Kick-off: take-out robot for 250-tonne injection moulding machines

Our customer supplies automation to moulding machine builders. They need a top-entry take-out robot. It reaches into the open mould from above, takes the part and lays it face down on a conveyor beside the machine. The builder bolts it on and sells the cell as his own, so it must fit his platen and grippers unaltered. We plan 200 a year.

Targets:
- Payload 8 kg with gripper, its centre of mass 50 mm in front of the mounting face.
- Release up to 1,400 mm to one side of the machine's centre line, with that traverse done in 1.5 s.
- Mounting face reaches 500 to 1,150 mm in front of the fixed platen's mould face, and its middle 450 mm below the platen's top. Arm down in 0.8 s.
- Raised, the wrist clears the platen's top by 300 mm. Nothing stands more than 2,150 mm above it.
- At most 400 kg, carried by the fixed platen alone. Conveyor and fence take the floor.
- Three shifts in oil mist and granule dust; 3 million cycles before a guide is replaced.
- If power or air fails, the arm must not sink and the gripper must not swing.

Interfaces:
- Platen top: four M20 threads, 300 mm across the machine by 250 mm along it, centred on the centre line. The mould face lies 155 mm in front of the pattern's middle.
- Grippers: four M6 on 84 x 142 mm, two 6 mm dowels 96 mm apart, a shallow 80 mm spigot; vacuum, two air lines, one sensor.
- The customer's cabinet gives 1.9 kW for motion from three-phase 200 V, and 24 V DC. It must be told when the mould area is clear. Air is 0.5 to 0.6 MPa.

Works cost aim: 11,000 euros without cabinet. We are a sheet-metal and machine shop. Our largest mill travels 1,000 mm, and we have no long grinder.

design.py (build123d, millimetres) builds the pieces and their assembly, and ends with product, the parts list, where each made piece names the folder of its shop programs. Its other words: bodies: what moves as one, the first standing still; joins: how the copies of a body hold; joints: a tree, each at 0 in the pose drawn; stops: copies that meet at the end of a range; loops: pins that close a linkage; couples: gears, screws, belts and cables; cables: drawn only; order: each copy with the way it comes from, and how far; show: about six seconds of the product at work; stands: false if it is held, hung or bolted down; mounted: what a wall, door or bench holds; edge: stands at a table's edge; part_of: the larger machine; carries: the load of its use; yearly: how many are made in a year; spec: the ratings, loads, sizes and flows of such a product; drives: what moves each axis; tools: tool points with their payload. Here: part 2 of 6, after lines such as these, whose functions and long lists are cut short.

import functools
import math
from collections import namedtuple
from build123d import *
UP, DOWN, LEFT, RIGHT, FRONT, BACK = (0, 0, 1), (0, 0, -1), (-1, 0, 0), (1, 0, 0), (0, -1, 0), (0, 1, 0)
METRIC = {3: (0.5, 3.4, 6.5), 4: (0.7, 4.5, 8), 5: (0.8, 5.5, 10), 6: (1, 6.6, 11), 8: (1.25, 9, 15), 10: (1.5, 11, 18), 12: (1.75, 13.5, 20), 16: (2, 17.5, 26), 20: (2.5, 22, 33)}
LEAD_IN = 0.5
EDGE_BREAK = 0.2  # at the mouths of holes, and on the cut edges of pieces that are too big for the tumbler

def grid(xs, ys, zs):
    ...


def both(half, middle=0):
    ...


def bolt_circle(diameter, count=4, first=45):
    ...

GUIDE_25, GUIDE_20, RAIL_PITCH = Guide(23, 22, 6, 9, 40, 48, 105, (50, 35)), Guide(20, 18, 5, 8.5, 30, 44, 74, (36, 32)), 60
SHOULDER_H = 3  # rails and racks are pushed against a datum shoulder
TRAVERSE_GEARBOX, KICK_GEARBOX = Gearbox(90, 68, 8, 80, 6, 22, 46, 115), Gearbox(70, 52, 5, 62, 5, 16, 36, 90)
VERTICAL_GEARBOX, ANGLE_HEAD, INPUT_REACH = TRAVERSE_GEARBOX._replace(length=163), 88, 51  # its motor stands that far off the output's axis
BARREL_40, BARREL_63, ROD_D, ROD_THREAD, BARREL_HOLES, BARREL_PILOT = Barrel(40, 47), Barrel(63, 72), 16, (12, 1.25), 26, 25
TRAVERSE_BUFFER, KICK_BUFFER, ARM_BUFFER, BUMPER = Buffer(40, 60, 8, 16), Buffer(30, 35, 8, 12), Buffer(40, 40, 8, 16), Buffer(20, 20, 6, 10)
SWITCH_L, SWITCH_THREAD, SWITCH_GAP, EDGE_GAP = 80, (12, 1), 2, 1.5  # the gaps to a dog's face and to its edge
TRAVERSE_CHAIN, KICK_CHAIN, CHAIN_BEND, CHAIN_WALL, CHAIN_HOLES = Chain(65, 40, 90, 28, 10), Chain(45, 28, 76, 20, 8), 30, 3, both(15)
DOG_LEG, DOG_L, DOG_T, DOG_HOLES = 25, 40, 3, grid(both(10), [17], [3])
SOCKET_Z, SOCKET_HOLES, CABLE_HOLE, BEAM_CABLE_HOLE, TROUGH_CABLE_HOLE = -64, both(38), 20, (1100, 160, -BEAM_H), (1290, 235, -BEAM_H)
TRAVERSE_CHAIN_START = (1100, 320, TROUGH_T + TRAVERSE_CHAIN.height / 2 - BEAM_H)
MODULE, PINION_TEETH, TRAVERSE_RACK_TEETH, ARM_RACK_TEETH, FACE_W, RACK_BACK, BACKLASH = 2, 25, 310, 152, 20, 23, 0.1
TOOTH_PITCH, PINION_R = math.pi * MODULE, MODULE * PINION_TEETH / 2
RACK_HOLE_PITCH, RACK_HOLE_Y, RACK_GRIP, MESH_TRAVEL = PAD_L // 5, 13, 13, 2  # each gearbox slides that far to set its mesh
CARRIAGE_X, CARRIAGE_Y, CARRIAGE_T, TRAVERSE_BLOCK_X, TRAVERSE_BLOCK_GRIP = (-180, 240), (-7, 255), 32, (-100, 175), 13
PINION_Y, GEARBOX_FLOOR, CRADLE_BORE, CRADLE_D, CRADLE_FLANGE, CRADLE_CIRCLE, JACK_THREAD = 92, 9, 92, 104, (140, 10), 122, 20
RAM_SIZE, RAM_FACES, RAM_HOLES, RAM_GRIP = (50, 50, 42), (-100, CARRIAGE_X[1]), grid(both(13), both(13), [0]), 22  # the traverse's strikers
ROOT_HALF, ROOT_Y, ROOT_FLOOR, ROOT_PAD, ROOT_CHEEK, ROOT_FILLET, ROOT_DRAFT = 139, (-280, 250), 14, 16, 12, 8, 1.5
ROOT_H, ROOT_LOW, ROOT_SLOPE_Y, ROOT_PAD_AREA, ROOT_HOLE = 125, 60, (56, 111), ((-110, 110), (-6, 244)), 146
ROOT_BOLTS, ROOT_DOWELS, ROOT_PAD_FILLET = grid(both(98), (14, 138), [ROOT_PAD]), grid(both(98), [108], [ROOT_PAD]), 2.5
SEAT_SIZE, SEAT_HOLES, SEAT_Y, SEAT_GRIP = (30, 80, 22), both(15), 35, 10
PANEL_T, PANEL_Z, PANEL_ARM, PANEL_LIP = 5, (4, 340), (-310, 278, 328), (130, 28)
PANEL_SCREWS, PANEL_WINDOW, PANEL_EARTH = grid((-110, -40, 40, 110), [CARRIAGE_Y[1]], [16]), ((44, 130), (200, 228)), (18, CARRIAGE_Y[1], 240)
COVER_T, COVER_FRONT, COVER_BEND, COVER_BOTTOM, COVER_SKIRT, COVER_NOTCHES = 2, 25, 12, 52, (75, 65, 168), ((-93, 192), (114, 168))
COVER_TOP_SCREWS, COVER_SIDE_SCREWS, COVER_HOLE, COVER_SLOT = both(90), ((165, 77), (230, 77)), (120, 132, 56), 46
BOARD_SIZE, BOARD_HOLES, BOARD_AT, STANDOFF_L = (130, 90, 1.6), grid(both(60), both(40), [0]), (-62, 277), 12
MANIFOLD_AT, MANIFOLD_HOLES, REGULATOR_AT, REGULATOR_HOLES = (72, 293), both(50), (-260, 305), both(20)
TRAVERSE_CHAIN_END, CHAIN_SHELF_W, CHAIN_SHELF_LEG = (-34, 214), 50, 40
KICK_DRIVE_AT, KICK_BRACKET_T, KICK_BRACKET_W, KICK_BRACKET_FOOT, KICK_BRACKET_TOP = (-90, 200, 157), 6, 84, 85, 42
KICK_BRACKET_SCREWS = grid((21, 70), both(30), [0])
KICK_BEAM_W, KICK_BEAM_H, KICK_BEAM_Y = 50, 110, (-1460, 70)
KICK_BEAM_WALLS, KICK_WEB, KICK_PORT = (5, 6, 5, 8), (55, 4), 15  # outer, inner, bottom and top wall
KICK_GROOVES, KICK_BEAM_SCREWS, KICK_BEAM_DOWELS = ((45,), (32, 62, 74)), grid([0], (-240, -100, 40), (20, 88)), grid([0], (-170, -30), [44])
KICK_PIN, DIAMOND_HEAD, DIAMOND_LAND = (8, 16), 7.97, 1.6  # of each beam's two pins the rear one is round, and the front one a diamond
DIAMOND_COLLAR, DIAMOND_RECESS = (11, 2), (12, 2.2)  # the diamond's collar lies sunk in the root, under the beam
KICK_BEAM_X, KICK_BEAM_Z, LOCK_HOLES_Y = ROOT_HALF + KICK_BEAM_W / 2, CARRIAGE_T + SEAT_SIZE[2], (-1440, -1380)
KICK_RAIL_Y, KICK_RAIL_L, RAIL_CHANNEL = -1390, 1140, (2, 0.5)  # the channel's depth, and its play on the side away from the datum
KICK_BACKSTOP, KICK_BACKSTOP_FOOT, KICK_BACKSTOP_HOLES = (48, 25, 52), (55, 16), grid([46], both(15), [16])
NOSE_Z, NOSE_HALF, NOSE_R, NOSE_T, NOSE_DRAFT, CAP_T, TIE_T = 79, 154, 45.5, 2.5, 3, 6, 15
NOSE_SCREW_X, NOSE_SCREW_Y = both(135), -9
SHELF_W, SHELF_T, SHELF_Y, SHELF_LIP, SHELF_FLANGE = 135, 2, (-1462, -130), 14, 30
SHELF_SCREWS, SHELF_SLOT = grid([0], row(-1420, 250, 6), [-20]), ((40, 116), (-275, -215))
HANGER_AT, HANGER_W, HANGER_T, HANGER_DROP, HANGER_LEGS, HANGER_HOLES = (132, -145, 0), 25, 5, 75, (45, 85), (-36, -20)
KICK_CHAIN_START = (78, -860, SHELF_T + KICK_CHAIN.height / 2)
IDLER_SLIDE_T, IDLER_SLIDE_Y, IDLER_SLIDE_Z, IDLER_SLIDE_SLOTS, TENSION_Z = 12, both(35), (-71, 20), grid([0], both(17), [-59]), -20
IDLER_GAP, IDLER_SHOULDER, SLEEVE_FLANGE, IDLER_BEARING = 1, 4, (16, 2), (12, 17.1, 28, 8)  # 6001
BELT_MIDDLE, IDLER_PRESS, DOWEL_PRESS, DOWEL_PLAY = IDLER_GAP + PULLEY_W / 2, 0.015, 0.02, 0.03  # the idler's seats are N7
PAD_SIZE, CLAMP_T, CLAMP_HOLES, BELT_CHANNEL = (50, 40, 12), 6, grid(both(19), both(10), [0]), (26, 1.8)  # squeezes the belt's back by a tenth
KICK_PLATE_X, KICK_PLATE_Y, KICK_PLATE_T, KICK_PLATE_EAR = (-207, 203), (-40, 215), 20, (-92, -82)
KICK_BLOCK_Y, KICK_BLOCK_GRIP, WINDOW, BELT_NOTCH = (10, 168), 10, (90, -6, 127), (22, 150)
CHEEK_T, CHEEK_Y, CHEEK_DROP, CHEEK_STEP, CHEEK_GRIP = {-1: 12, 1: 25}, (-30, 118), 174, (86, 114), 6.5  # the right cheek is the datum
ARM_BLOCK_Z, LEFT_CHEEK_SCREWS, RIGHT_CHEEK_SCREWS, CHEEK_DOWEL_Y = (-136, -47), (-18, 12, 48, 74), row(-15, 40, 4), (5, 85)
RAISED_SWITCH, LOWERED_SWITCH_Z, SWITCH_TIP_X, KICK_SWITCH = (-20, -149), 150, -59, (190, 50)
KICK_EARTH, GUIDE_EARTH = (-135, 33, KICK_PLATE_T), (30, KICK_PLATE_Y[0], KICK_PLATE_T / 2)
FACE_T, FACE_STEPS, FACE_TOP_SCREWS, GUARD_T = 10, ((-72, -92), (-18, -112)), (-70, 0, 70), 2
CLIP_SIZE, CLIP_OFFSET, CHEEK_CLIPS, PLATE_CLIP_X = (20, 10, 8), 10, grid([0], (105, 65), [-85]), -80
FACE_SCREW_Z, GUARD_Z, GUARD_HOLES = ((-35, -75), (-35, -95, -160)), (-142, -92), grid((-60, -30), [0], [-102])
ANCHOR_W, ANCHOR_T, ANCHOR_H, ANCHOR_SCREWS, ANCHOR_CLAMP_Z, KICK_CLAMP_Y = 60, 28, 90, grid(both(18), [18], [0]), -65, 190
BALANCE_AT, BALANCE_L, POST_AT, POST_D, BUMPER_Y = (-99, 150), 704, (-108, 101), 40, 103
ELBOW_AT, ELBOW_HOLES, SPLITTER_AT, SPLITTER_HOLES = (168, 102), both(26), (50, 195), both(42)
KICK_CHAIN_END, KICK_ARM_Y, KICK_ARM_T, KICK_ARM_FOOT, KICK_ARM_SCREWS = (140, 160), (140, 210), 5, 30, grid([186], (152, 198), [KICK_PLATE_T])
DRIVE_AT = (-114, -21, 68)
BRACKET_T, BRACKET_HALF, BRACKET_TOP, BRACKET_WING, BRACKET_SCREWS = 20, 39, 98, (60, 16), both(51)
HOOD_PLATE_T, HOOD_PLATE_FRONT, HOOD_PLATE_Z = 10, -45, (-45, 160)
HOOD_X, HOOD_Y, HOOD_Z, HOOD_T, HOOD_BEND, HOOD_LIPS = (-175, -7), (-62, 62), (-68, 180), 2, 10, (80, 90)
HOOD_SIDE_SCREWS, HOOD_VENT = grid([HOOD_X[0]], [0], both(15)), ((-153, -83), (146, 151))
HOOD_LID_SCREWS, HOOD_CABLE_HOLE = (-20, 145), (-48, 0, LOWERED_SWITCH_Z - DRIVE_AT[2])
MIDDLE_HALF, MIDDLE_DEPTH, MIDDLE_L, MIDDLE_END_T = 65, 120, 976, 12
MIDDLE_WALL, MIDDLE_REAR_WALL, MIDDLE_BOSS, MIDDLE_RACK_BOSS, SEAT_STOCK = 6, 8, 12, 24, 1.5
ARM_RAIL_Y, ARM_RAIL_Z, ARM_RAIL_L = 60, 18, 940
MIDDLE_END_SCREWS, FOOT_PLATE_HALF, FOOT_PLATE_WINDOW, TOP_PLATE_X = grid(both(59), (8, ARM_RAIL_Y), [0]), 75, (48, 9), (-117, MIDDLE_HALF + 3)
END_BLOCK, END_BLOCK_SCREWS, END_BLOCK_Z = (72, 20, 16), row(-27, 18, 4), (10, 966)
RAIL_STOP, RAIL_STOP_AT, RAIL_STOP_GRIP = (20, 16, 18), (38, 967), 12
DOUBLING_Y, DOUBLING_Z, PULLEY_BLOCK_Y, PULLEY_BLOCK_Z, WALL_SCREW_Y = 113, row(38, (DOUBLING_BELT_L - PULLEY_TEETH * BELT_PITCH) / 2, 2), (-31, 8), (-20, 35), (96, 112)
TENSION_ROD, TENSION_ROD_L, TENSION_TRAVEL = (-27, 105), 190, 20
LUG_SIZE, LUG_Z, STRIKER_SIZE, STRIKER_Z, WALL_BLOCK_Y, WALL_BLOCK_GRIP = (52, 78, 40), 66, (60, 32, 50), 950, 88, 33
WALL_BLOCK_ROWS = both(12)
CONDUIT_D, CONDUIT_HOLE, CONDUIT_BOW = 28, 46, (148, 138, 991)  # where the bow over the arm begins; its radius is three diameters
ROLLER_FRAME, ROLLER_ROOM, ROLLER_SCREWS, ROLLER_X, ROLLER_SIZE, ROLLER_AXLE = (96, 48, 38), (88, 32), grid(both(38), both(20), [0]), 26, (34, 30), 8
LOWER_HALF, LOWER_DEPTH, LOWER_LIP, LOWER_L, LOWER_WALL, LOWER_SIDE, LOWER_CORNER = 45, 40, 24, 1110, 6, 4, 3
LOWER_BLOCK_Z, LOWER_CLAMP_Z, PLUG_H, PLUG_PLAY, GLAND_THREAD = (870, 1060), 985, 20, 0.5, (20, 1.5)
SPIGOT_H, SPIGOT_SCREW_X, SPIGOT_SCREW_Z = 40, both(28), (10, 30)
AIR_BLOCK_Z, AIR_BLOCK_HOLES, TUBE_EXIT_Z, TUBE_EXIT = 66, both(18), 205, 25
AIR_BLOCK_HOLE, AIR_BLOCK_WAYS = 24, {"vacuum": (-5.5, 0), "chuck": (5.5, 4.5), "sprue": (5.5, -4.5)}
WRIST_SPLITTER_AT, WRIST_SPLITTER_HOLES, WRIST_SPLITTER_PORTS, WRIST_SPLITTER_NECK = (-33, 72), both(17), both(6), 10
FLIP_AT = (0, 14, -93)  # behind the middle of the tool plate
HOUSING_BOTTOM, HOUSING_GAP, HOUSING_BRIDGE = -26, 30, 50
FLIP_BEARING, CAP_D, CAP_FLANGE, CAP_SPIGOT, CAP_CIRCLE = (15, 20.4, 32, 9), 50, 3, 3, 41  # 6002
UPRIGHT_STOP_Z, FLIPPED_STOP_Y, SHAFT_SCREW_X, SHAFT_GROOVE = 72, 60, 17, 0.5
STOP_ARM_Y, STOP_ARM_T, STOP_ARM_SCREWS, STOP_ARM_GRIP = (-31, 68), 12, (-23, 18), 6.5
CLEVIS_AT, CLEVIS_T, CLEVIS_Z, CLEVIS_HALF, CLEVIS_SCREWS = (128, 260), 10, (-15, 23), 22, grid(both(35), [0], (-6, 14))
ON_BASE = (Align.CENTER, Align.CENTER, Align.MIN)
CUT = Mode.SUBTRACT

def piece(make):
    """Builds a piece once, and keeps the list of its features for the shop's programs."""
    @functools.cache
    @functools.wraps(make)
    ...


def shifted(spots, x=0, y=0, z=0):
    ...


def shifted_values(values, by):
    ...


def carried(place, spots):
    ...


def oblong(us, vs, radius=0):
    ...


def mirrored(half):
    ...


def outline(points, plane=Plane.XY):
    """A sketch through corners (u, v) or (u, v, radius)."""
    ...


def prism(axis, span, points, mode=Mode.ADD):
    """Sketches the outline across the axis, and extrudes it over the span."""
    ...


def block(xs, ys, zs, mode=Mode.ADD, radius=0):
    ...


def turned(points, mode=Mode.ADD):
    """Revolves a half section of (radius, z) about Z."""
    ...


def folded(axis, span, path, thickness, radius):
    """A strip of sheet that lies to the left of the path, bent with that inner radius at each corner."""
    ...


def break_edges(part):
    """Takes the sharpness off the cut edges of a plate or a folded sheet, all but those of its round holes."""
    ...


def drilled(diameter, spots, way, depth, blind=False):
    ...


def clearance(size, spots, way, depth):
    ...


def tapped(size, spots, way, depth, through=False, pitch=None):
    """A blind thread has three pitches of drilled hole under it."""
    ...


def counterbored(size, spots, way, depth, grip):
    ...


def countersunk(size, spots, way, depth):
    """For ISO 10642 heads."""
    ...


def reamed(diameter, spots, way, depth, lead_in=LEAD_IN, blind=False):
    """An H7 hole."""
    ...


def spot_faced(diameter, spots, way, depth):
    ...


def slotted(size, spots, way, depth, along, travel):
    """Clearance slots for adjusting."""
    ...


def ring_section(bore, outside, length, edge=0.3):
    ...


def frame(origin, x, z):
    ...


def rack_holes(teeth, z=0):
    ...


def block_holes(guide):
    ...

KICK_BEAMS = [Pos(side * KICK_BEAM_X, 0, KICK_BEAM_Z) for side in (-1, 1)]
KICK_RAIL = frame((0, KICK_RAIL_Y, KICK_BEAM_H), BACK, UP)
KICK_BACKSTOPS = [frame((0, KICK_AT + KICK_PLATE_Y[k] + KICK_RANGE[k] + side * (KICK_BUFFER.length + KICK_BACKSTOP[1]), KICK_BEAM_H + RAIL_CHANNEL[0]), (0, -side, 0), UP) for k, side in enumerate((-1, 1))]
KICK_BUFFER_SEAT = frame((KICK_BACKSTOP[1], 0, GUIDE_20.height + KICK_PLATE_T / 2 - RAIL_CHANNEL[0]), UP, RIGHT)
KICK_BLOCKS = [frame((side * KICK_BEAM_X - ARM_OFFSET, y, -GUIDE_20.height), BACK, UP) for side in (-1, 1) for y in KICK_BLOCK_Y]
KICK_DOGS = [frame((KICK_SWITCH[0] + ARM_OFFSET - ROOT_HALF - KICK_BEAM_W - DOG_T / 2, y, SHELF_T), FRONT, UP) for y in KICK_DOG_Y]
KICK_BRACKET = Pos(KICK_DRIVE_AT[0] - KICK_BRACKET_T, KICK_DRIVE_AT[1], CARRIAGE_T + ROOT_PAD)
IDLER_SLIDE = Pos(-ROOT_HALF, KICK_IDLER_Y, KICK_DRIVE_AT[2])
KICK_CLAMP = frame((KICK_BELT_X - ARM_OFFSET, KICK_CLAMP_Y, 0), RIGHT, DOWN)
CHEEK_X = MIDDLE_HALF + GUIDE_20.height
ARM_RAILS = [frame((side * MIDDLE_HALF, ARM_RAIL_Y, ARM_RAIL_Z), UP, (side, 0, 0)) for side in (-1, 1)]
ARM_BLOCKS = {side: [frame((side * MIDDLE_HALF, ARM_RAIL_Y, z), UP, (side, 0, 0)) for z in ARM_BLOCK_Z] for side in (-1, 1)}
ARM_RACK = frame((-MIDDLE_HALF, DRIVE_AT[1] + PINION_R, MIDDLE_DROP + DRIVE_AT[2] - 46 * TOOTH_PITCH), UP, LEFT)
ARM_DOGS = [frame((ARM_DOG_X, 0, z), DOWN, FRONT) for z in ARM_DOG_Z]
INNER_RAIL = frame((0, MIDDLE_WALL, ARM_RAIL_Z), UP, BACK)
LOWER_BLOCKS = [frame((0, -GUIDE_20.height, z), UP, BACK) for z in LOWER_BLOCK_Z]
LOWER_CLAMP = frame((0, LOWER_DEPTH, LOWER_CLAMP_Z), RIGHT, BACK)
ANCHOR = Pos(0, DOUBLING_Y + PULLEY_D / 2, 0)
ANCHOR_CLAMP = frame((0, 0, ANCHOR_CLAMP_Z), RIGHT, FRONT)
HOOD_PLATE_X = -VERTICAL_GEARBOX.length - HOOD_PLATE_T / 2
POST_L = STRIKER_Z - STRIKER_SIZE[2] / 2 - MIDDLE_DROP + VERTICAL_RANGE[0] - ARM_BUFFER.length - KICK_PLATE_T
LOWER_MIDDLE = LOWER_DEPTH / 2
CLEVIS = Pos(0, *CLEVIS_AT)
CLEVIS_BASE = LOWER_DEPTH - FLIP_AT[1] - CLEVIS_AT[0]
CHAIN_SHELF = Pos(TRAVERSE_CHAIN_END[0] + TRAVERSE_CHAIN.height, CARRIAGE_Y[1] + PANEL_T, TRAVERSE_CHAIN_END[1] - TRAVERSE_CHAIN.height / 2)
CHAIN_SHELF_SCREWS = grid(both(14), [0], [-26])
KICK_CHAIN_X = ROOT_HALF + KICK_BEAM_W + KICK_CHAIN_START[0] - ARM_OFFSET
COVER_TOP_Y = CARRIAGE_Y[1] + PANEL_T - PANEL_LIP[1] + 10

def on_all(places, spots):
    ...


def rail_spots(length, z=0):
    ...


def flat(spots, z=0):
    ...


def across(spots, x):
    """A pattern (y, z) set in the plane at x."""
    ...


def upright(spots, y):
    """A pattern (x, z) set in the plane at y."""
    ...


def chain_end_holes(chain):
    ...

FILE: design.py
@piece
def make_gearbox_cradle():
    """Lifts out upward with the traverse gearbox and its pinion"""
    gearbox, (flange, thickness), bore, outside = TRAVERSE_GEARBOX, CRADLE_FLANGE, CRADLE_BORE / 2, CRADLE_D / 2
    pilot, top = gearbox.pilot / 2, CARRIAGE_T + thickness
    with BuildPart() as part:
        turned([(pilot, 0), (outside - LEAD_IN, 0), (outside, LEAD_IN), (outside, CARRIAGE_T), (flange / 2, CARRIAGE_T), (flange / 2, top - LEAD_IN), (flange / 2 - LEAD_IN, top),
                (bore + LEAD_IN, top), (bore, top - LEAD_IN), (bore, GEARBOX_FLOOR), (pilot + LEAD_IN, GEARBOX_FLOOR), (pilot, GEARBOX_FLOOR - LEAD_IN)])
        clearance(gearbox.screw, flat(bolt_circle(gearbox.circle)), UP, GEARBOX_FLOOR)
        drilled(METRIC[6][1] + MESH_TRAVEL, flat(bolt_circle(CRADLE_CIRCLE), top), DOWN, thickness)
    return part.part


@piece
def make_traverse_striker():
    """Hangs under the carriage, and meets a buffer with its whole face"""
    length, width, height = RAM_SIZE
    with BuildPart() as part:
        block(both(length / 2), both(width / 2), (0, height), radius=3)
        counterbored(8, flat(RAM_HOLES, height), DOWN, height, RAM_GRIP)
    return part.part


def root_casting(stock=0, under=0):
    """The root as cast, with that much stock on its flanks and pad, and that much under it."""
    lean = math.tan(math.radians(ROOT_DRAFT))
    (front, rear), (high_to, low_from), inner = ROOT_Y, ROOT_SLOPE_Y, ROOT_HALF - ROOT_CHEEK
    flank = [(ROOT_HALF + stock + lean * (ROOT_H + under) * bool(stock), -under), (ROOT_HALF + stock, ROOT_H)]
    prism("Y", (front - 1, rear + 1), mirrored([*flank, (inner, ROOT_H), (inner - lean * (ROOT_H - ROOT_FLOOR), ROOT_FLOOR, ROOT_FILLET)]))
    side = [(front - lean * under, -under), (rear + lean * under, -under), (rear - lean * ROOT_LOW, ROOT_LOW, 10), (low_from, ROOT_LOW, 25), (high_to, ROOT_H, 15), (front + lean * ROOT_H, ROOT_H, 10)]
    prism("X", both(ROOT_HALF + 10), side, Mode.INTERSECT)
    extrude(outline(oblong(*ROOT_PAD_AREA, 12), Plane.XY.offset(ROOT_FLOOR)), ROOT_PAD - ROOT_FLOOR + stock, dir=UP, taper=20)
    fillet(faces().filter_by(Plane.XY).filter_by_position(Axis.Z, ROOT_FLOOR - 0.1, ROOT_FLOOR + 0.1)[0].inner_wires()[0].edges(), ROOT_PAD_FILLET)
    with Locations((0, PINION_Y, -under)):
        Cone(ROOT_HOLE / 2 - 2 * lean * under, ROOT_HOLE / 2 + 2 * lean * (ROOT_PAD + stock), under + ROOT_PAD + stock, align=ON_BASE, mode=CUT)


@piece
def make_kick_root():
    wall = ROOT_CHEEK + 4
    with BuildPart() as part:
        root_casting()
        clearance(10, ROOT_BOLTS, DOWN, ROOT_PAD)
        reamed(10 + DOWEL_PLAY, flat(ROOT_DOWELS), UP, ROOT_PAD)
        tapped(8, flat(carried(KICK_BRACKET, KICK_BRACKET_SCREWS), ROOT_PAD), DOWN, ROOT_PAD, through=True)
        for side in (-1, 1):
            face, way = side * ROOT_HALF, (-side, 0, 0)
            tapped(8, shifted(KICK_BEAM_SCREWS, face, 0, SEAT_SIZE[2]), way, wall, through=True)
            diamond, dowel = shifted(KICK_BEAM_DOWELS, face, 0, SEAT_SIZE[2])
            spot_faced(DIAMOND_RECESS[0], [diamond], way, DIAMOND_RECESS[1])
            reamed(KICK_PIN[0] - DOWEL_PRESS, [dowel, *shifted([diamond], -side * DIAMOND_RECESS[1])], way, wall)
            tapped(4, shifted(across(COVER_SIDE_SCREWS, face), z=-CARRIAGE_T), way, wall, through=True)
    return part.part


@piece
def make_beam_seat():
    width, length, height = SEAT_SIZE
    with BuildPart() as part:
        block(both(width / 2), both(length / 2), (0, height), radius=2)
        counterbored(6, grid([0], SEAT_HOLES, [height]), DOWN, height, SEAT_GRIP)
    return part.part


def kick_beam(side):
    """A precision extrusion with a screw port in its web; side is the way that its outer face looks.

    The rail lies on bare metal in a channel, against its inner wall. The beam is too long for the mill, so the channel stays as extruded
    """
    half, (outer, inner, bottom, top), (web_z, web) = KICK_BEAM_W / 2, KICK_BEAM_WALLS, KICK_WEB
    port, rail, rim = KICK_PORT / 2, GUIDE_20.rail_w / 2, KICK_BEAM_H + RAIL_CHANNEL[0]
    channel = [(rail + RAIL_CHANNEL[1], rim), (rail + RAIL_CHANNEL[1], KICK_BEAM_H), (-rail, KICK_BEAM_H), (-rail, rim)]

    def face(u, grooves):
        return [p for z in grooves for p in ((u, z - 2), (u - math.copysign(1.5, u), z - 1), (u - math.copysign(1.5, u), z + 1), (u, z + 2))]

    def chamber(far, way):
        near, boss = web_z + way * web / 2, web_z + way * port
        return [(half - outer, far, 2), (inner - half, far, 2), (inner - half, near, 2), (-port - 2, near), (-port / 2, boss), (port / 2, boss), (port + 2, near), (half - outer, near, 2)]

    def handed(points):
        return [(side * p[0], *p[1:]) for p in points]

    prism("Y", KICK_BEAM_Y, handed([(-half, 0, 2), (half, 0, 2), *face(half, KICK_GROOVES[0]), (half, rim, 2), *channel, (-half, rim, 2), *face(-half, KICK_GROOVES[1])[::-1]]))
    prism("Y", KICK_BEAM_Y, handed(chamber(bottom, -1)), CUT)
    prism("Y", KICK_BEAM_Y, handed(chamber(KICK_BEAM_H - top, 1)), CUT)
    chamfer(faces().sort_by(Axis.Y)[-1].edges(), EDGE_BREAK)  # the open end
    tapped(GUIDE_20.screw, carried(KICK_RAIL, rail_spots(KICK_RAIL_L)), DOWN, top, through=True)
    tapped(8, [(0, KICK_BEAM_Y[0], web_z)], BACK, 20)
    tapped(5, grid([0], LOCK_HOLES_Y, [0]), UP, bottom, through=True)  # for the shipping lock
    drilled(METRIC[8][2], shifted(KICK_BEAM_SCREWS, side * half), (-side, 0, 0), outer)
    clearance(8, shifted(KICK_BEAM_SCREWS, -side * half), (side, 0, 0), inner)
    reamed(KICK_PIN[0] + DOWEL_PLAY, shifted(KICK_BEAM_DOWELS, -side * half), (side, 0, 0), inner)


@piece
def make_left_kick_beam():
    with BuildPart() as part:
        kick_beam(-1)
        tapped(6, carried(KICK_BEAMS[0].inverse() * IDLER_SLIDE, IDLER_SLIDE_SLOTS), LEFT, KICK_BEAM_WALLS[1], through=True)
    return part.part


@piece
def make_right_kick_beam():
    with BuildPart() as part:
        kick_beam(1)
        tapped(8, on_all(KICK_BACKSTOPS, flat(KICK_BACKSTOP_HOLES)), DOWN, KICK_BEAM_WALLS[3] + RAIL_CHANNEL[0], through=True)
        tapped(4, shifted(SHELF_SCREWS, KICK_BEAM_W / 2, 0, KICK_BEAM_H), LEFT, KICK_BEAM_WALLS[0], through=True)
    return part.part


@piece
def make_kick_backstop():
    """Holds a buffer level with the kick plate; its screws stand on the buffer's side, where the blow pulls"""
    (width, thickness, height), (length, foot) = KICK_BACKSTOP, KICK_BACKSTOP_FOOT
    with BuildPart() as part:
        prism("Y", both(width / 2), [(0, 0), (length, 0), (length, foot, 2), (thickness, foot, 7.5), (thickness, height, 2), (0, height, 18)])
        clearance(8, KICK_BACKSTOP_HOLES, DOWN, foot)
        tapped(KICK_BUFFER.stud, [tuple(KICK_BUFFER_SEAT.position)], LEFT, KICK_BUFFER.stud_l + 2)
    return part.part


@piece
def make_beam_cap():
    with BuildPart() as part:
        prism("Y", (-CAP_T, 0), oblong(both(KICK_BEAM_W / 2), (0, KICK_BEAM_H + RAIL_CHANNEL[0]), 2))
        clearance(8, [(0, 0, KICK_WEB[0])], FRONT, CAP_T)
    return part.part


TIE_SCREWS = grid(both(KICK_BEAM_X), [-TIE_T], [KICK_WEB[0] - NOSE_Z])
TENSION_SCREW = (IDLER_SLIDE_T / 2 - ROOT_HALF, -TIE_T, KICK_DRIVE_AT[2] + TENSION_Z - KICK_BEAM_Z - NOSE_Z)
TIE_R, TIE_HALF = NOSE_R - 0.3, NOSE_HALF - 1  # room for the formed nose's scatter


@piece
def make_tie_plate():
    with BuildPart() as part:
        with BuildSketch(Plane.XZ):
            SlotCenterToCenter(2 * TIE_HALF, 2 * TIE_R)
            SlotCenterToCenter(NOSE_HALF, TIE_R, mode=CUT)
        extrude(amount=TIE_T)
        clearance(8, TIE_SCREWS, BACK, TIE_T)
        clearance(6, [TENSION_SCREW], BACK, TIE_T)
        for side in (-1, 1):
            tapped(4, grid(NOSE_SCREW_X, [NOSE_SCREW_Y], [side * TIE_R]), (0, 0, -side), 10)
        break_edges(part)
    return part.part


def nose_body(grown=0, behind=-0.5, mode=Mode.ADD):
    """The room inside the nose, grown by that much: a half round with ball ends on a drafted skirt."""
    draft, radius = math.radians(NOSE_DRAFT), NOSE_R + grown
    shoulder = (radius * math.cos(draft), -TIE_T - radius * math.sin(draft))
    rim = (shoulder[0] + (behind - shoulder[1]) * math.tan(draft), behind)
    crown = (radius * math.sin(math.pi / 4), -TIE_T - radius * math.cos(math.pi / 4))
    with BuildSketch(mode=Mode.PRIVATE) as half:
        with BuildLine():
            Polyline((0, -TIE_T - radius), (0, behind), rim, shoulder)
            ThreePointArc(shoulder, crown, (0, -TIE_T - radius))
        make_face()
    with BuildPart(mode=Mode.PRIVATE) as body:
        for side in (-1, 1):
            section = (Rot(0, -90 * side, 0) * half.sketch).faces()[0]
            extrude(Pos(-NOSE_HALF, 0, 0) * section, 2 * NOSE_HALF, dir=RIGHT)
            revolve(Pos(side * NOSE_HALF, 0, 0) * section, Axis((side * NOSE_HALF, 0, 0), BACK), 180)
    add(body.part, mode=mode)


NOSE_SEAT = (NOSE_R + NOSE_T) / math.cos(math.radians(NOSE_DRAFT)) + (TIE_T + NOSE_SCREW_Y + 3.8) * math.tan(math.radians(NOSE_DRAFT))


@piece
def make_nose():
    with BuildPart() as part:
        nose_body(NOSE_T)
        nose_body(0, 1, CUT)
        for side in (-1, 1):
            clearance(4, grid(NOSE_SCREW_X, [NOSE_SCREW_Y], [side * NOSE_SEAT]), (0, 0, -side), 2 * NOSE_T)
    return part.part


KICK_CHAIN_FOOT = [(KICK_CHAIN_START[0] + y, KICK_CHAIN_START[1] + x, SHELF_T) for x, y, _ in chain_end_holes(KICK_CHAIN)]
HANGER_SCREWS = carried(Pos(HANGER_AT), grid(HANGER_HOLES, [0], [SHELF_T]))


@piece
def make_shelf():
    front, rear = SHELF_Y
    with BuildPart() as part:
        folded("Y", (front + 6, rear), [(SHELF_T, -SHELF_FLANGE), (SHELF_T, 0), (SHELF_W, 0), (SHELF_W, SHELF_LIP)], SHELF_T, SHELF_T)
        folded("X", (8, SHELF_W - 8), [(front, SHELF_LIP), (front, 0), (front + 20, 0)], SHELF_T, SHELF_T)
        block(*SHELF_SLOT, (0, SHELF_T), CUT, 10)
        clearance(4, SHELF_SCREWS, RIGHT, SHELF_T)
        clearance(4, HANGER_SCREWS + KICK_CHAIN_FOOT + on_all(KICK_DOGS, flat(DOG_HOLES)), DOWN, SHELF_T)
        break_edges(part)
    return part.part


@piece
def make_cable_hanger():
    with BuildPart() as part:
        folded("Y", both(HANGER_W / 2), [(-HANGER_LEGS[1], -HANGER_DROP), (0, -HANGER_DROP), (0, 0), (-HANGER_LEGS[0], 0)], HANGER_T, HANGER_T)
        tapped(4, grid(HANGER_HOLES, [0], [0]), DOWN, HANGER_T, through=True)
    return part.part


SLEEVE_L = SLEEVE_FLANGE[1] + 2 * IDLER_BEARING[3] + IDLER_SHOULDER


@piece
def make_idler_sleeve():
    """Ends flush with the outer bearing, under the washer."""
    (flange, height), seat, bore, end = SLEEVE_FLANGE, IDLER_BEARING[0] / 2, 8.2 / 2, SLEEVE_L
    with BuildPart() as part:
        turned([(bore, 0), (flange / 2, 0), (flange / 2, height), (seat, height), (seat, end - LEAD_IN), (seat - LEAD_IN, end), (bore, end)])
    return part.part


@piece
def make_idler_spacer():
    with BuildPart() as part:
        turned(ring_section(IDLER_BEARING[0] + 0.2, SLEEVE_FLANGE[0], IDLER_SHOULDER))
    return part.part


@piece
def make_idler_slide():
    with BuildPart() as part:
        prism("X", (0, IDLER_SLIDE_T), oblong(IDLER_SLIDE_Y, IDLER_SLIDE_Z, 4))
        slotted(6, IDLER_SLIDE_SLOTS, RIGHT, IDLER_SLIDE_T, BACK, TENSION_TRAVEL)
        tapped(8, [(IDLER_SLIDE_T, 0, 0)], LEFT, IDLER_SLIDE_T, through=True)
        tapped(6, [(IDLER_SLIDE_T / 2, IDLER_SLIDE_Y[0], TENSION_Z)], BACK, 28)
    return part.part


@piece
def make_kick_drive_bracket():
    gearbox, axis = KICK_GEARBOX, KICK_DRIVE_AT[2] - CARRIAGE_T - ROOT_PAD
    with BuildPart() as part:
        folded("Y", both(KICK_BRACKET_W / 2), [(0, axis + KICK_BRACKET_TOP), (0, 0), (KICK_BRACKET_FOOT, 0)], KICK_BRACKET_T, KICK_BRACKET_T)
        drilled(gearbox.pilot + 0.3, [(0, 0, axis)], RIGHT, KICK_BRACKET_T)
        countersunk(gearbox.screw, shifted(across(bolt_circle(gearbox.circle), 0), z=axis), RIGHT, KICK_BRACKET_T)
        clearance(8, KICK_BRACKET_SCREWS, UP, KICK_BRACKET_T)
    return part.part


BOARD = frame((BOARD_AT[0], CARRIAGE_Y[1] + PANEL_T - STANDOFF_L, BOARD_AT[1]), RIGHT, FRONT)
MANIFOLD = frame((MANIFOLD_AT[0], CARRIAGE_Y[1], MANIFOLD_AT[1]), RIGHT, FRONT)
REGULATOR = frame((REGULATOR_AT[0], CARRIAGE_Y[1], REGULATOR_AT[1]), RIGHT, FRONT)


@piece
def make_junction_panel():
    """Closes the carriage's cover behind, and carries the board, the valves, the regulator and the chain's end."""
    near, far, half = CARRIAGE_Y[1], CARRIAGE_Y[1] + PANEL_T, ROOT_HALF + COVER_T
    (bottom, top), (arm, arm_from, arm_to), (lip_half, lip) = PANEL_Z, PANEL_ARM, PANEL_LIP
    with BuildPart() as part:
        prism("Y", (near, far), [(-half, bottom, 4), (half, bottom, 4), (half, arm_to), (arm, arm_to, 6), (arm, arm_from, 6), (-half, arm_from, 6)])
        folded("X", both(lip_half), [(far, arm_from), (far, top), (far - lip, top)], PANEL_T, PANEL_T)
        prism("Y", (near, far), oblong(*PANEL_WINDOW, 8), CUT)
        clearance(6, PANEL_SCREWS, BACK, PANEL_T)
        clearance(5, carried(REGULATOR, grid(REGULATOR_HOLES, [0], [0])), BACK, PANEL_T)
        reamed(4.2, upright(carried(BOARD, BOARD_HOLES), far), FRONT, PANEL_T, 0)
        tapped(4, carried(MANIFOLD, grid(MANIFOLD_HOLES, [0], [0])), BACK, PANEL_T, through=True)
        tapped(5, [PANEL_EARTH], BACK, PANEL_T, through=True)
        tapped(5, carried(CHAIN_SHELF, CHAIN_SHELF_SCREWS), FRONT, PANEL_T, through=True)
        tapped(4, grid(COVER_TOP_SCREWS, [COVER_TOP_Y], [top]), DOWN, PANEL_T, through=True)
        break_edges(part)
    return part.part


CHAIN_SHELF_TAPS = grid([0], shifted_values(CHAIN_HOLES, TRAVERSE_CHAIN_START[1] - CARRIAGE_Y[1] - PANEL_T), [0])


@piece
def make_chain_shelf():
    with BuildPart() as part:
        folded("X", both(CHAIN_SHELF_W / 2), [(TRAVERSE_CHAIN.width + 20, 0), (0, 0), (0, -CHAIN_SHELF_LEG)], PANEL_T, PANEL_T)
        clearance(5, CHAIN_SHELF_SCREWS, BACK, PANEL_T)
        tapped(4, CHAIN_SHELF_TAPS, DOWN, PANEL_T, through=True)
    return part.part


COVER_TOP, COVER_REAR = PANEL_Z[1] + COVER_T, CARRIAGE_Y[1] - 0.5


@piece
def make_carriage_cover():
    (left, left_top), (right, right_top) = COVER_NOTCHES
    with BuildPart() as part:
        folded("X", both(ROOT_HALF), [(COVER_REAR, COVER_TOP), (COVER_FRONT, COVER_TOP), (COVER_FRONT, COVER_BOTTOM)], COVER_T, COVER_BEND)
        prism("Y", (COVER_FRONT, COVER_FRONT + COVER_T), oblong((-ROOT_HALF, left), (COVER_BOTTOM, left_top)), CUT)
        prism("Y", (COVER_FRONT, COVER_FRONT + COVER_T), oblong((right, ROOT_HALF), (COVER_BOTTOM, right_top)), CUT)
        clearance(4, grid(COVER_TOP_SCREWS, [COVER_TOP_Y], [COVER_TOP]), DOWN, COVER_T)
    return part.part


@piece
def make_cover_side():
    """The grommet's hole is open below, so the cover lifts off over the cables."""
    (step, bottom, above_beam), (*hole_at, hole) = COVER_SKIRT, COVER_HOLE
    with BuildPart() as part:
        prism("X", both(COVER_T / 2), [(COVER_FRONT, COVER_TOP, COVER_BEND + COVER_T), (COVER_FRONT, above_beam), (step, above_beam, 2), (step, bottom, 4), (COVER_REAR, bottom, 4), (COVER_REAR, COVER_TOP)])
        drilled(hole, across([hole_at], -COVER_T / 2), RIGHT, COVER_T)
        prism("X", both(COVER_T / 2), oblong(both(COVER_SLOT / 2, hole_at[0]), (bottom, hole_at[1])), CUT)
        clearance(4, across(COVER_SIDE_SCREWS, -COVER_T / 2), RIGHT, COVER_T)
    return part.part


@piece
def make_io_board():
    length, width, thickness = BOARD_SIZE
    with BuildPart() as part:
        block(both(length / 2), both(width / 2), (0, thickness))
        drilled(3.2, BOARD_HOLES, UP, thickness)
    return part.part


# ================================================================ Kick carriage and vertical drive
CHEEK_MIDDLE, CHEEK_OUTSIDE = ({side: side * (CHEEK_X + part * CHEEK_T[side]) for side in (-1, 1)} for part in (0.5, 1))
CHEEK_SCREWS = {-1: grid([CHEEK_MIDDLE[-1]], LEFT_CHEEK_SCREWS, [0]), 1: grid([CHEEK_MIDDLE[1]], RIGHT_CHEEK_SCREWS, [0])}
CHEEK_DOWELS, FACE_Y = grid([CHEEK_MIDDLE[1]], CHEEK_DOWEL_Y, [0]), CHEEK_Y[0] - FACE_T
FACE_SCREWS = {side: grid([CHEEK_MIDDLE[side]], [CHEEK_Y[0]], FACE_SCREW_Z[side > 0]) for side in (-1, 1)}
FACE_TOP = grid(FACE_TOP_SCREWS, [FACE_Y + FACE_T / 2], [0])
BRACKET_FEET = grid([BRACKET_T / 2], BRACKET_SCREWS, [KICK_PLATE_T - DRIVE_AT[2]])
CLIPS = [frame((PLATE_CLIP_X, KICK_PLATE_Y[1], KICK_PLATE_T / 2), LEFT, BACK), *[frame(spot, DOWN, LEFT) for spot in across(CHEEK_CLIPS, CHEEK_OUTSIDE[-1])]]
BALANCE_SCREWS = grid(both(BARREL_HOLES / 2), both(BARREL_HOLES / 2), [0])
POST, BUMPER_SEAT = Pos(*POST_AT, KICK_PLATE_T), (CHEEK_MIDDLE[-1], BUMPER_Y, -CHEEK_STEP[1])
BALANCE, ELBOW, SPLITTER = (Pos(*spot, KICK_PLATE_T) for spot in (BALANCE_AT, ELBOW_AT, SPLITTER_AT))

@piece
def make_kick_plate():
    (left, right), (front, rear), (ear_x, ear_y), (half, near, far), (notch, notch_to) = KICK_PLATE_X, KICK_PLATE_Y, KICK_PLATE_EAR, WINDOW, BELT_NOTCH
    top, grip = KICK_PLATE_T, KICK_BLOCK_GRIP
    with BuildPart() as part:
        prism("Z", (0, top), [(left, ear_y, 4), (ear_x, ear_y, 4), (ear_x, front, 8), (right, front, 4), (right, rear, 4), (left, rear, 4)])
        prism("Z", (0, top), mirrored([(half, near, 6), (half, far, 6), (notch, far, 4), (notch, notch_to, 6)]), CUT)
        counterbored(GUIDE_20.screw, flat(on_all(KICK_BLOCKS, block_holes(GUIDE_20)), top), DOWN, top, grip)
        counterbored(6, flat(CHEEK_SCREWS[-1] + carried(ANCHOR, ANCHOR_SCREWS), top), DOWN, top, grip)
        counterbored(8, flat(CHEEK_SCREWS[1], top), DOWN, top, grip)
        reamed(8 + DOWEL_PLAY, CHEEK_DOWELS, UP, top)
        clearance(5, FACE_TOP, UP, top)
        tapped(8, [*shifted(BRACKET_FEET, *DRIVE_AT), tuple(POST.position)], DOWN, top, through=True)
        reamed(BARREL_PILOT, [(*BALANCE_AT, top)], DOWN, top)
        clearance(6, carried(BALANCE, BALANCE_SCREWS), DOWN, top)
        tapped(5, flat(carried(KICK_CLAMP, CLAMP_HOLES), top) + KICK_ARM_SCREWS + carried(ELBOW, grid([0], ELBOW_HOLES, [0])), DOWN, top, through=True)
        tapped(4, carried(SPLITTER, grid(SPLITTER_HOLES, [0], [0])), DOWN, 10)
        tapped(4, [tuple(CLIPS[0].position)], FRONT, 10)
        tapped(5, [KICK_EARTH], DOWN, 11)
        tapped(4, [GUIDE_EARTH], BACK, 10)
        tapped(SWITCH_THREAD[0], [(*KICK_SWITCH, top)], DOWN, top, through=True, pitch=SWITCH_THREAD[1])
        break_edges(part)
    return part.part


def cheek(side, points):
    prism("X", sorted((side * CHEEK_X, CHEEK_OUTSIDE[side])), points)
    counterbored(GUIDE_20.screw, across(on_all(ARM_BLOCKS[side], block_holes(GUIDE_20)), CHEEK_OUTSIDE[side]), (-side, 0, 0), CHEEK_T[side], CHEEK_GRIP)
    tapped(6, FACE_SCREWS[side], BACK, 17)


@piece
def make_left_cheek():
    (front, rear), (step_y, step_drop) = CHEEK_Y, CHEEK_STEP
    with BuildPart() as part:
        cheek(-1, [(front, 0), (front, -CHEEK_DROP, 3), (step_y, -CHEEK_DROP, 3), (step_y, -step_drop, 6.5), (rear, -step_drop), (rear, 0)])
        tapped(SWITCH_THREAD[0], across([RAISED_SWITCH], CHEEK_OUTSIDE[-1]), RIGHT, CHEEK_T[-1], through=True, pitch=SWITCH_THREAD[1])
        tapped(6, CHEEK_SCREWS[-1], DOWN, 17)
        tapped(BUMPER.stud, [BUMPER_SEAT], UP, 13)
        tapped(4, across(CHEEK_CLIPS, CHEEK_OUTSIDE[-1]), RIGHT, CHEEK_T[-1], through=True)
    return part.part


@piece
def make_right_cheek():
    front, rear = CHEEK_Y
    with BuildPart() as part:
        cheek(1, [(front, 0), (front, -CHEEK_DROP, 3), (rear, -CHEEK_DROP, 3), (rear, 0)])
        tapped(8, CHEEK_SCREWS[1], DOWN, 22)
        reamed(8 - DOWEL_PRESS, CHEEK_DOWELS, DOWN, 15, blind=True)
    return part.part


@piece
def make_belt_anchor():
    """Holds the doubling belt's rear run to the kick carriage."""
    width, depth = BELT_CHANNEL
    with BuildPart() as part:
        prism("Y", (0, ANCHOR_T), oblong(both(ANCHOR_W / 2), (-ANCHOR_H, 0)))
        prism("Y", (0, depth), oblong(both(width / 2), (-ANCHOR_H, 0)), CUT)
        clearance(5, carried(ANCHOR_CLAMP, CLAMP_HOLES), BACK, ANCHOR_T)
        tapped(6, ANCHOR_SCREWS, DOWN, 13)
    return part.part


@piece
def make_clamp_pad():
    (length, width, height), (channel, depth) = PAD_SIZE, BELT_CHANNEL
    with BuildPart() as part:
        block(both(length / 2), both(width / 2), (0, height), radius=2)
        block(both(channel / 2), both(width / 2), (height - depth, height), CUT)
        clearance(5, flat(CLAMP_HOLES, height), DOWN, height)
    return part.part


@piece
def make_drive_bracket():
    """Screwed down from above through slots, which set the mesh."""
    gearbox, foot, (wing, rise) = VERTICAL_GEARBOX, BRACKET_FEET[0][2], BRACKET_WING
    with BuildPart() as part:
        prism("X", (0, BRACKET_T), mirrored([(wing, foot), (wing, foot + rise, 2), (BRACKET_HALF, foot + rise, 3.5), (BRACKET_HALF, BRACKET_TOP, 30)]))
        reamed(gearbox.pilot, [(0, 0, 0)], RIGHT, BRACKET_T)
        clearance(gearbox.screw, across(bolt_circle(gearbox.circle), 0), RIGHT, BRACKET_T)
        tapped(SWITCH_THREAD[0], [(0, RAISED_SWITCH[0] - DRIVE_AT[1], LOWERED_SWITCH_Z - DRIVE_AT[2])], RIGHT, BRACKET_T, through=True, pitch=SWITCH_THREAD[1])
        slotted(8, BRACKET_FEET, UP, rise, BACK, MESH_TRAVEL)
    return part.part


@piece
def make_hood_plate():
    """Screwed to the back of the vertical gearbox"""
    gearbox, face = VERTICAL_GEARBOX, HOOD_PLATE_T / 2
    with BuildPart() as part:
        prism("X", both(face), oblong((HOOD_PLATE_FRONT, HOOD_Y[1]), HOOD_PLATE_Z, 4))
        countersunk(5, across(bolt_circle(gearbox.circle), -face), RIGHT, HOOD_PLATE_T)
        tapped(6, across(HOOD_SIDE_SCREWS, -face), RIGHT, HOOD_PLATE_T, through=True)
        tapped(4, grid([0], [HOOD_Y[1]], HOOD_LID_SCREWS), FRONT, 9)
    return part.part


@piece
def make_hood_band():
    (left, right), (bottom, top) = HOOD_X, HOOD_Z
    with BuildPart() as part:
        folded("Y", HOOD_Y, [(right, top - HOOD_LIPS[1]), (right, top), (left, top), (left, bottom), (left + HOOD_LIPS[0], bottom)], HOOD_T, HOOD_BEND)
        clearance(6, HOOD_SIDE_SCREWS, RIGHT, HOOD_T)
    return part.part


@piece
def make_hood_front():
    with BuildPart() as part:
        prism("Y", (-HOOD_T, 0), oblong(HOOD_X, HOOD_Z, HOOD_BEND + HOOD_T))
        prism("Y", (-HOOD_T, 0), oblong(*HOOD_VENT, 2), CUT)
    return part.part


@piece
def make_hood_lid():
    (left, right), (bottom, top), corner, step, sill = HOOD_X, HOOD_Z, HOOD_BEND + HOOD_T, HOOD_X[0] + HOOD_LIPS[0], KICK_PLATE_T + 2 - DRIVE_AT[2]
    with BuildPart() as part:
        prism("Y", (0, HOOD_T), [(left, bottom, corner), (step, bottom), (step, sill, 2), (right, sill, 2), (right, top, corner), (left, top, corner)])
        clearance(4, grid([HOOD_PLATE_X], [0], HOOD_LID_SCREWS), BACK, HOOD_T)
        drilled(CABLE_HOLE, [HOOD_CABLE_HOLE], BACK, HOOD_T)
    return part.part


@piece
def make_carriage_face():
    """Ties both cheeks to each other and to the kick plate, and takes the arm's sideways moment in shear."""
    left, right, ((near, high), (far, low)) = CHEEK_OUTSIDE[-1], CHEEK_OUTSIDE[1], FACE_STEPS
    with BuildPart() as part:
        prism("Y", (FACE_Y, CHEEK_Y[0]), [(left, 0), (left, high, 2), (near, high, 4), (near, low, 2), (far, low, 4), (far, -CHEEK_DROP, 2), (right, -CHEEK_DROP, 2), (right, 0)])
        clearance(6, FACE_SCREWS[-1] + FACE_SCREWS[1], FRONT, FACE_T)
        tapped(5, FACE_TOP, DOWN, 17)
        tapped(4, shifted(GUARD_HOLES, y=FACE_Y), BACK, FACE_T, through=True)
    return part.part


@piece
def make_switch_guard():
    with BuildPart() as part:
        prism("Y", (-GUARD_T, 0), oblong((FACE_STEPS[0][0], FACE_STEPS[1][0]), GUARD_Z, 3))
        clearance(4, GUARD_HOLES, FRONT, GUARD_T)
    return part.part


KICK_ARM_TOP = KICK_CHAIN_END[1] - KICK_CHAIN.height / 2
KICK_ARM_TAPS = grid(shifted_values(CHAIN_HOLES, KICK_CHAIN_X), [KICK_CHAIN_END[0] + KICK_CHAIN.height], [KICK_ARM_TOP])


@piece
def make_kick_chain_arm():
    edge, under = KICK_PLATE_X[1], KICK_ARM_TOP - KICK_ARM_T
    with BuildPart() as part:
        folded("Y", KICK_ARM_Y, [(edge - KICK_ARM_FOOT, KICK_PLATE_T), (edge + KICK_ARM_T, KICK_PLATE_T), (edge + KICK_ARM_T, under), (KICK_CHAIN_X + KICK_CHAIN.width / 2, under)], KICK_ARM_T, KICK_ARM_T)
        clearance(5, KICK_ARM_SCREWS, UP, KICK_ARM_T)
        tapped(4, KICK_ARM_TAPS, DOWN, KICK_ARM_T, through=True)
    return part.part


@piece
def make_stop_post():
    radius = POST_D / 2
    with BuildPart() as part:
        turned([(0, 0), (radius - LEAD_IN, 0), (radius, LEAD_IN), (radius, POST_L - LEAD_IN), (radius - LEAD_IN, POST_L), (0, POST_L)])
        tapped(8, [(0, 0, 0)], UP, 18)
        tapped(ARM_BUFFER.stud, [(0, 0, POST_L)], DOWN, 18)
        drilled(8, [(radius, 0, POST_L / 2)], LEFT, POST_D)  # for a tommy bar
    return part.part


# ================================================================ Telescopic arm
PULLEY_BLOCK_X = MIDDLE_REAR_WALL - MIDDLE_HALF
CONDUIT_Y = MIDDLE_WALL + GUIDE_20.height + LOWER_MIDDLE


ARM_RIDGE, INNER_SEAT = (DRIVE_AT[1] + PINION_R + RACK_BACK, ARM_RAIL_Y - GUIDE_20.rail_w / 2), END_BLOCK[0] / 2 + 1
RAIL_STOP_SEAT = frame((MIDDLE_HALF + SHOULDER_H, *RAIL_STOP_AT), BACK, RIGHT)


def middle_section(stock=0):
    """The channel with that much stock on its flanks, round their ridges and under the inner rail."""
    half, boss, (near, far), ridge = MIDDLE_HALF, MIDDLE_HALF - MIDDLE_BOSS, ARM_RIDGE, MIDDLE_HALF + SHOULDER_H + stock
    flank, thin, rear, rail = half + stock, half - MIDDLE_WALL, half - MIDDLE_REAR_WALL, both(MIDDLE_BOSS / 2, ARM_RAIL_Y)
    land = [(INNER_SEAT, MIDDLE_WALL), (INNER_SEAT, MIDDLE_WALL + stock)] if stock else []
    return mirrored([(flank, 0), (flank, near - stock), (ridge, near - stock), (ridge, far + stock), (flank, far + stock), (flank, MIDDLE_DEPTH), (rear, MIDDLE_DEPTH, 1), (rear, rail[1] + 4),
                     (boss, rail[1]), (boss, rail[0]), (thin, rail[0] - 6), (thin, MIDDLE_RACK_BOSS + 6), (boss, MIDDLE_RACK_BOSS), (boss, MIDDLE_WALL, 3), *land])


@piece
def make_middle_stage():
    """An extruded channel, open behind. The seats of its three rails and its rack are milled; a ridge on each flank is their datum."""
    half = MIDDLE_HALF
    with BuildPart() as part:
        prism("Z", (0, MIDDLE_L), middle_section())
        tapped(5, [tuple(RAIL_STOP_SEAT.position)], LEFT, MIDDLE_WALL + SHOULDER_H, through=True)
        for rail_at, way in zip(ARM_RAILS, (RIGHT, LEFT)):
            tapped(GUIDE_20.screw, carried(rail_at, rail_spots(ARM_RAIL_L)), way, MIDDLE_BOSS, through=True)
        tapped(6, carried(ARM_RACK, rack_holes(ARM_RACK_TEETH)), RIGHT, MIDDLE_BOSS, through=True)
        tapped(GUIDE_20.screw, upright(carried(INNER_RAIL, rail_spots(ARM_RAIL_L)), 0), BACK, MIDDLE_WALL, through=True)
        clearance(4, grid(END_BLOCK_SCREWS, [0], END_BLOCK_Z), BACK, MIDDLE_WALL)
        tapped(4, on_all(ARM_DOGS, flat(DOG_HOLES)), BACK, MIDDLE_WALL, through=True)
        tapped(6, grid([-half], WALL_SCREW_Y, (*shifted_values(WALL_BLOCK_ROWS, LUG_Z), *shifted_values(WALL_BLOCK_ROWS, STRIKER_Z))), RIGHT, MIDDLE_REAR_WALL, through=True)
        clearance(6, grid([-half], WALL_SCREW_Y, DOUBLING_Z[:1]), RIGHT, MIDDLE_REAR_WALL)
        slotted(6, grid([-half], WALL_SCREW_Y, DOUBLING_Z[1:]), RIGHT, MIDDLE_REAR_WALL, UP, TENSION_TRAVEL)
        tapped(6, MIDDLE_END_SCREWS, UP, 15)
        tapped(6, flat(MIDDLE_END_SCREWS, MIDDLE_L), DOWN, 15)
    return part.part


@piece
def make_arm_foot_plate():
    half, front = FOOT_PLATE_WINDOW
    with BuildPart() as part:
        prism("Z", (-MIDDLE_END_T, 0), mirrored([(FOOT_PLATE_HALF, -2, 4), (FOOT_PLATE_HALF, MIDDLE_DEPTH, 4), (half, MIDDLE_DEPTH, 4), (half, front, 4)]))
        clearance(6, MIDDLE_END_SCREWS, DOWN, MIDDLE_END_T)
    return part.part


@piece
def make_arm_top_plate():
    """It reaches out over the rack and the striker."""
    with BuildPart() as part:
        block(TOP_PLATE_X, (-2, MIDDLE_DEPTH + 3), (0, MIDDLE_END_T), radius=4)
        clearance(6, MIDDLE_END_SCREWS, UP, MIDDLE_END_T)
        clearance(10, [(*TENSION_ROD, 0)], UP, MIDDLE_END_T)
        drilled(CONDUIT_HOLE, [(0, CONDUIT_Y, 0)], UP, MIDDLE_END_T)
        clearance(4, shifted(ROLLER_SCREWS, y=CONDUIT_Y), UP, MIDDLE_END_T)
    return part.part


@piece
def make_rail_end():
    """Keeps the lower stage's blocks on their rail."""
    length, depth, height = END_BLOCK
    with BuildPart() as part:
        prism("Y", (0, depth), oblong(both(length / 2), both(height / 2), 2))
        tapped(4, grid(END_BLOCK_SCREWS, [0], [0]), BACK, 12)
    return part.part


@piece
def make_rail_stop():
    """Keeps the cheeks' blocks on their rails while the telescope is handled."""
    length, width, height = RAIL_STOP
    with BuildPart() as part:
        block(both(length / 2), both(width / 2), (0, height), radius=2)
        counterbored(5, [(0, 0, height)], DOWN, height, RAIL_STOP_GRIP)
    return part.part


@piece
def make_pulley_block():
    length = -BELT_MIDDLE - PULLEY_BLOCK_X
    with BuildPart() as part:
        prism("X", (0, length), oblong(PULLEY_BLOCK_Y, PULLEY_BLOCK_Z, 3))
        tapped(8, [(length, 0, 0)], LEFT, 14)
        tapped(6, grid([0], shifted_values(WALL_SCREW_Y, -DOUBLING_Y), [0]), RIGHT, 14)
        tapped(10, [(TENSION_ROD[0] - PULLEY_BLOCK_X, TENSION_ROD[1] - DOUBLING_Y, PULLEY_BLOCK_Z[1])], DOWN, 18)
    return part.part


def wall_block(size):
    length, depth, height = size
    block((-length, 0), (0, depth), both(height / 2), radius=3)
    counterbored(6, grid([-length], shifted_values(WALL_SCREW_Y, -WALL_BLOCK_Y), WALL_BLOCK_ROWS), RIGHT, length, WALL_BLOCK_GRIP)


@piece
def make_rod_lug():
    """Takes the balance cylinder's rod, and meets the bumper at the top of the stroke."""
    with BuildPart() as part:
        wall_block(LUG_SIZE)
        clearance(ROD_THREAD[0], [(BALANCE_AT[0] + MIDDLE_HALF, BALANCE_AT[1] - WALL_BLOCK_Y, LUG_SIZE[2] / 2)], DOWN, LUG_SIZE[2])
    return part.part


@piece
def make_striker():
    with BuildPart() as part:
        wall_block(STRIKER_SIZE)
    return part.part


LOWER_ROOM = (LOWER_HALF - LOWER_SIDE, LOWER_MIDDLE - LOWER_WALL)
PLUG_SCREW_Z = LOWER_L - PLUG_H / 2
AIR_BLOCK = frame((LOWER_HALF, LOWER_MIDDLE, AIR_BLOCK_Z), UP, RIGHT)
WRIST_SPLITTER = frame((WRIST_SPLITTER_AT[0], LOWER_DEPTH, WRIST_SPLITTER_AT[1]), UP, BACK)


@piece
def make_lower_stage():
    """An extruded box that carries the tubes; its two lips shield the rail."""
    half, lip, bolts = LOWER_HALF, LOWER_HALF - LOWER_WALL, on_all(LOWER_BLOCKS, block_holes(GUIDE_20))
    with BuildPart() as part:
        prism("Z", (0, LOWER_L), mirrored([(lip, 0, 2), (lip, -LOWER_LIP, 1), (half, -LOWER_LIP, 2), (half, LOWER_DEPTH, 2)]))
        block(both(LOWER_ROOM[0]), both(LOWER_ROOM[1], LOWER_MIDDLE), (0, LOWER_L), CUT, LOWER_CORNER)
        clearance(GUIDE_20.screw, bolts, BACK, LOWER_WALL)
        drilled(METRIC[GUIDE_20.screw][2], upright(bolts, LOWER_DEPTH), FRONT, LOWER_WALL)
        tapped(5, carried(LOWER_CLAMP, CLAMP_HOLES) + carried(Pos(FLIP_AT) * CLEVIS, shifted(CLEVIS_SCREWS, y=CLEVIS_BASE)), FRONT, LOWER_WALL, through=True)
        drilled(TUBE_EXIT, [(0, LOWER_DEPTH, TUBE_EXIT_Z)], FRONT, LOWER_WALL)
        clearance(5, grid(SPIGOT_SCREW_X, [LOWER_DEPTH], (*SPIGOT_SCREW_Z, PLUG_SCREW_Z)), FRONT, LOWER_WALL)
        drilled(AIR_BLOCK_HOLE, [(half, LOWER_MIDDLE, AIR_BLOCK_Z)], LEFT, LOWER_SIDE + LOWER_CORNER)
        drilled(WRIST_SPLITTER_NECK, [tuple(WRIST_SPLITTER.position)], FRONT, LOWER_WALL)
        tapped(3, carried(WRIST_SPLITTER, grid(WRIST_SPLITTER_HOLES, [0], [0])), FRONT, LOWER_WALL, through=True)
        tapped(3, carried(AIR_BLOCK, grid(AIR_BLOCK_HOLES, [0], [0])), LEFT, LOWER_SIDE, through=True)
    return part.part


# Plug and spigot are drawn against the stage's rear wall, and have play on the other three sides.
PLUG_X, PLUG_Y = both(LOWER_ROOM[0] - PLUG_PLAY), (2 * PLUG_PLAY - LOWER_ROOM[1], LOWER_ROOM[1])


@piece
def make_arm_plug():
    with BuildPart() as part:
        block(PLUG_X, PLUG_Y, both(PLUG_H / 2), radius=LOWER_CORNER + 1)
        tapped(GLAND_THREAD[0], [(0, 0, PLUG_H / 2)], DOWN, PLUG_H, through=True, pitch=GLAND_THREAD[1])
        tapped(5, grid(SPIGOT_SCREW_X, PLUG_Y[1:], [0]), FRONT, 12)
    return part.part


# ================================================================ Wrist
HOUSING_Y, HOUSING_TOP = (-LOWER_LIP - FLIP_AT[1], LOWER_DEPTH - FLIP_AT[1]), -FLIP_AT[2]
STOP_ARMS = [Pos(x, 0, HOUSING_BOTTOM) for x in both((LOWER_HALF + HOUSING_GAP) / 2)]
FLIPPED_STOPS = on_all(STOP_ARMS, [(0, FLIPPED_STOP_Y, 0)])
UPRIGHT_STOP, CAP_SCREWS = (0, HOUSING_Y[0], UPRIGHT_STOP_Z), bolt_circle(CAP_CIRCLE, 3, 0)


@piece
def make_wrist_housing():
    middle, top = LOWER_MIDDLE - FLIP_AT[1], HOUSING_TOP + SPIGOT_H
    with BuildPart() as part:
        prism("Y", HOUSING_Y, mirrored([(LOWER_HALF, HOUSING_TOP), (LOWER_HALF, HOUSING_BOTTOM), (HOUSING_GAP, HOUSING_BOTTOM), (HOUSING_GAP, HOUSING_BRIDGE, 10)]))
        block(PLUG_X, shifted_values(PLUG_Y, middle), (HOUSING_TOP, top), radius=LOWER_CORNER + 1)
        chamfer(part.faces().sort_by(Axis.Z)[-1].edges(), 2 * LEAD_IN)
        reamed(FLIP_BEARING[2], [(LOWER_HALF, 0, 0)], LEFT, 2 * LOWER_HALF)
        for side in (-1, 1):
            tapped(4, across(CAP_SCREWS, side * LOWER_HALF), (-side, 0, 0), 9)
        tapped(5, grid(SPIGOT_SCREW_X, [middle + PLUG_Y[1]], shifted_values(SPIGOT_SCREW_Z, HOUSING_TOP)), FRONT, 12)
        tapped(5, on_all(STOP_ARMS, grid([0], STOP_ARM_SCREWS, [0])), UP, 11)
        tapped(6, [UPRIGHT_STOP], BACK, 16)
    return part.part


@piece
def make_stop_arm():
    """Carries a stop screw well out behind the axis, under which the flipped tool plate lands"""
    with BuildPart() as part:
        block(both((LOWER_HALF - HOUSING_GAP) / 2), STOP_ARM_Y, (-STOP_ARM_T, 0), radius=4)
        counterbored(5, grid([0], STOP_ARM_SCREWS, [-STOP_ARM_T]), UP, STOP_ARM_T, STOP_ARM_GRIP)
        tapped(6, [(0, FLIPPED_STOP_Y, -STOP_ARM_T)], UP, STOP_ARM_T, through=True)
    return part.part
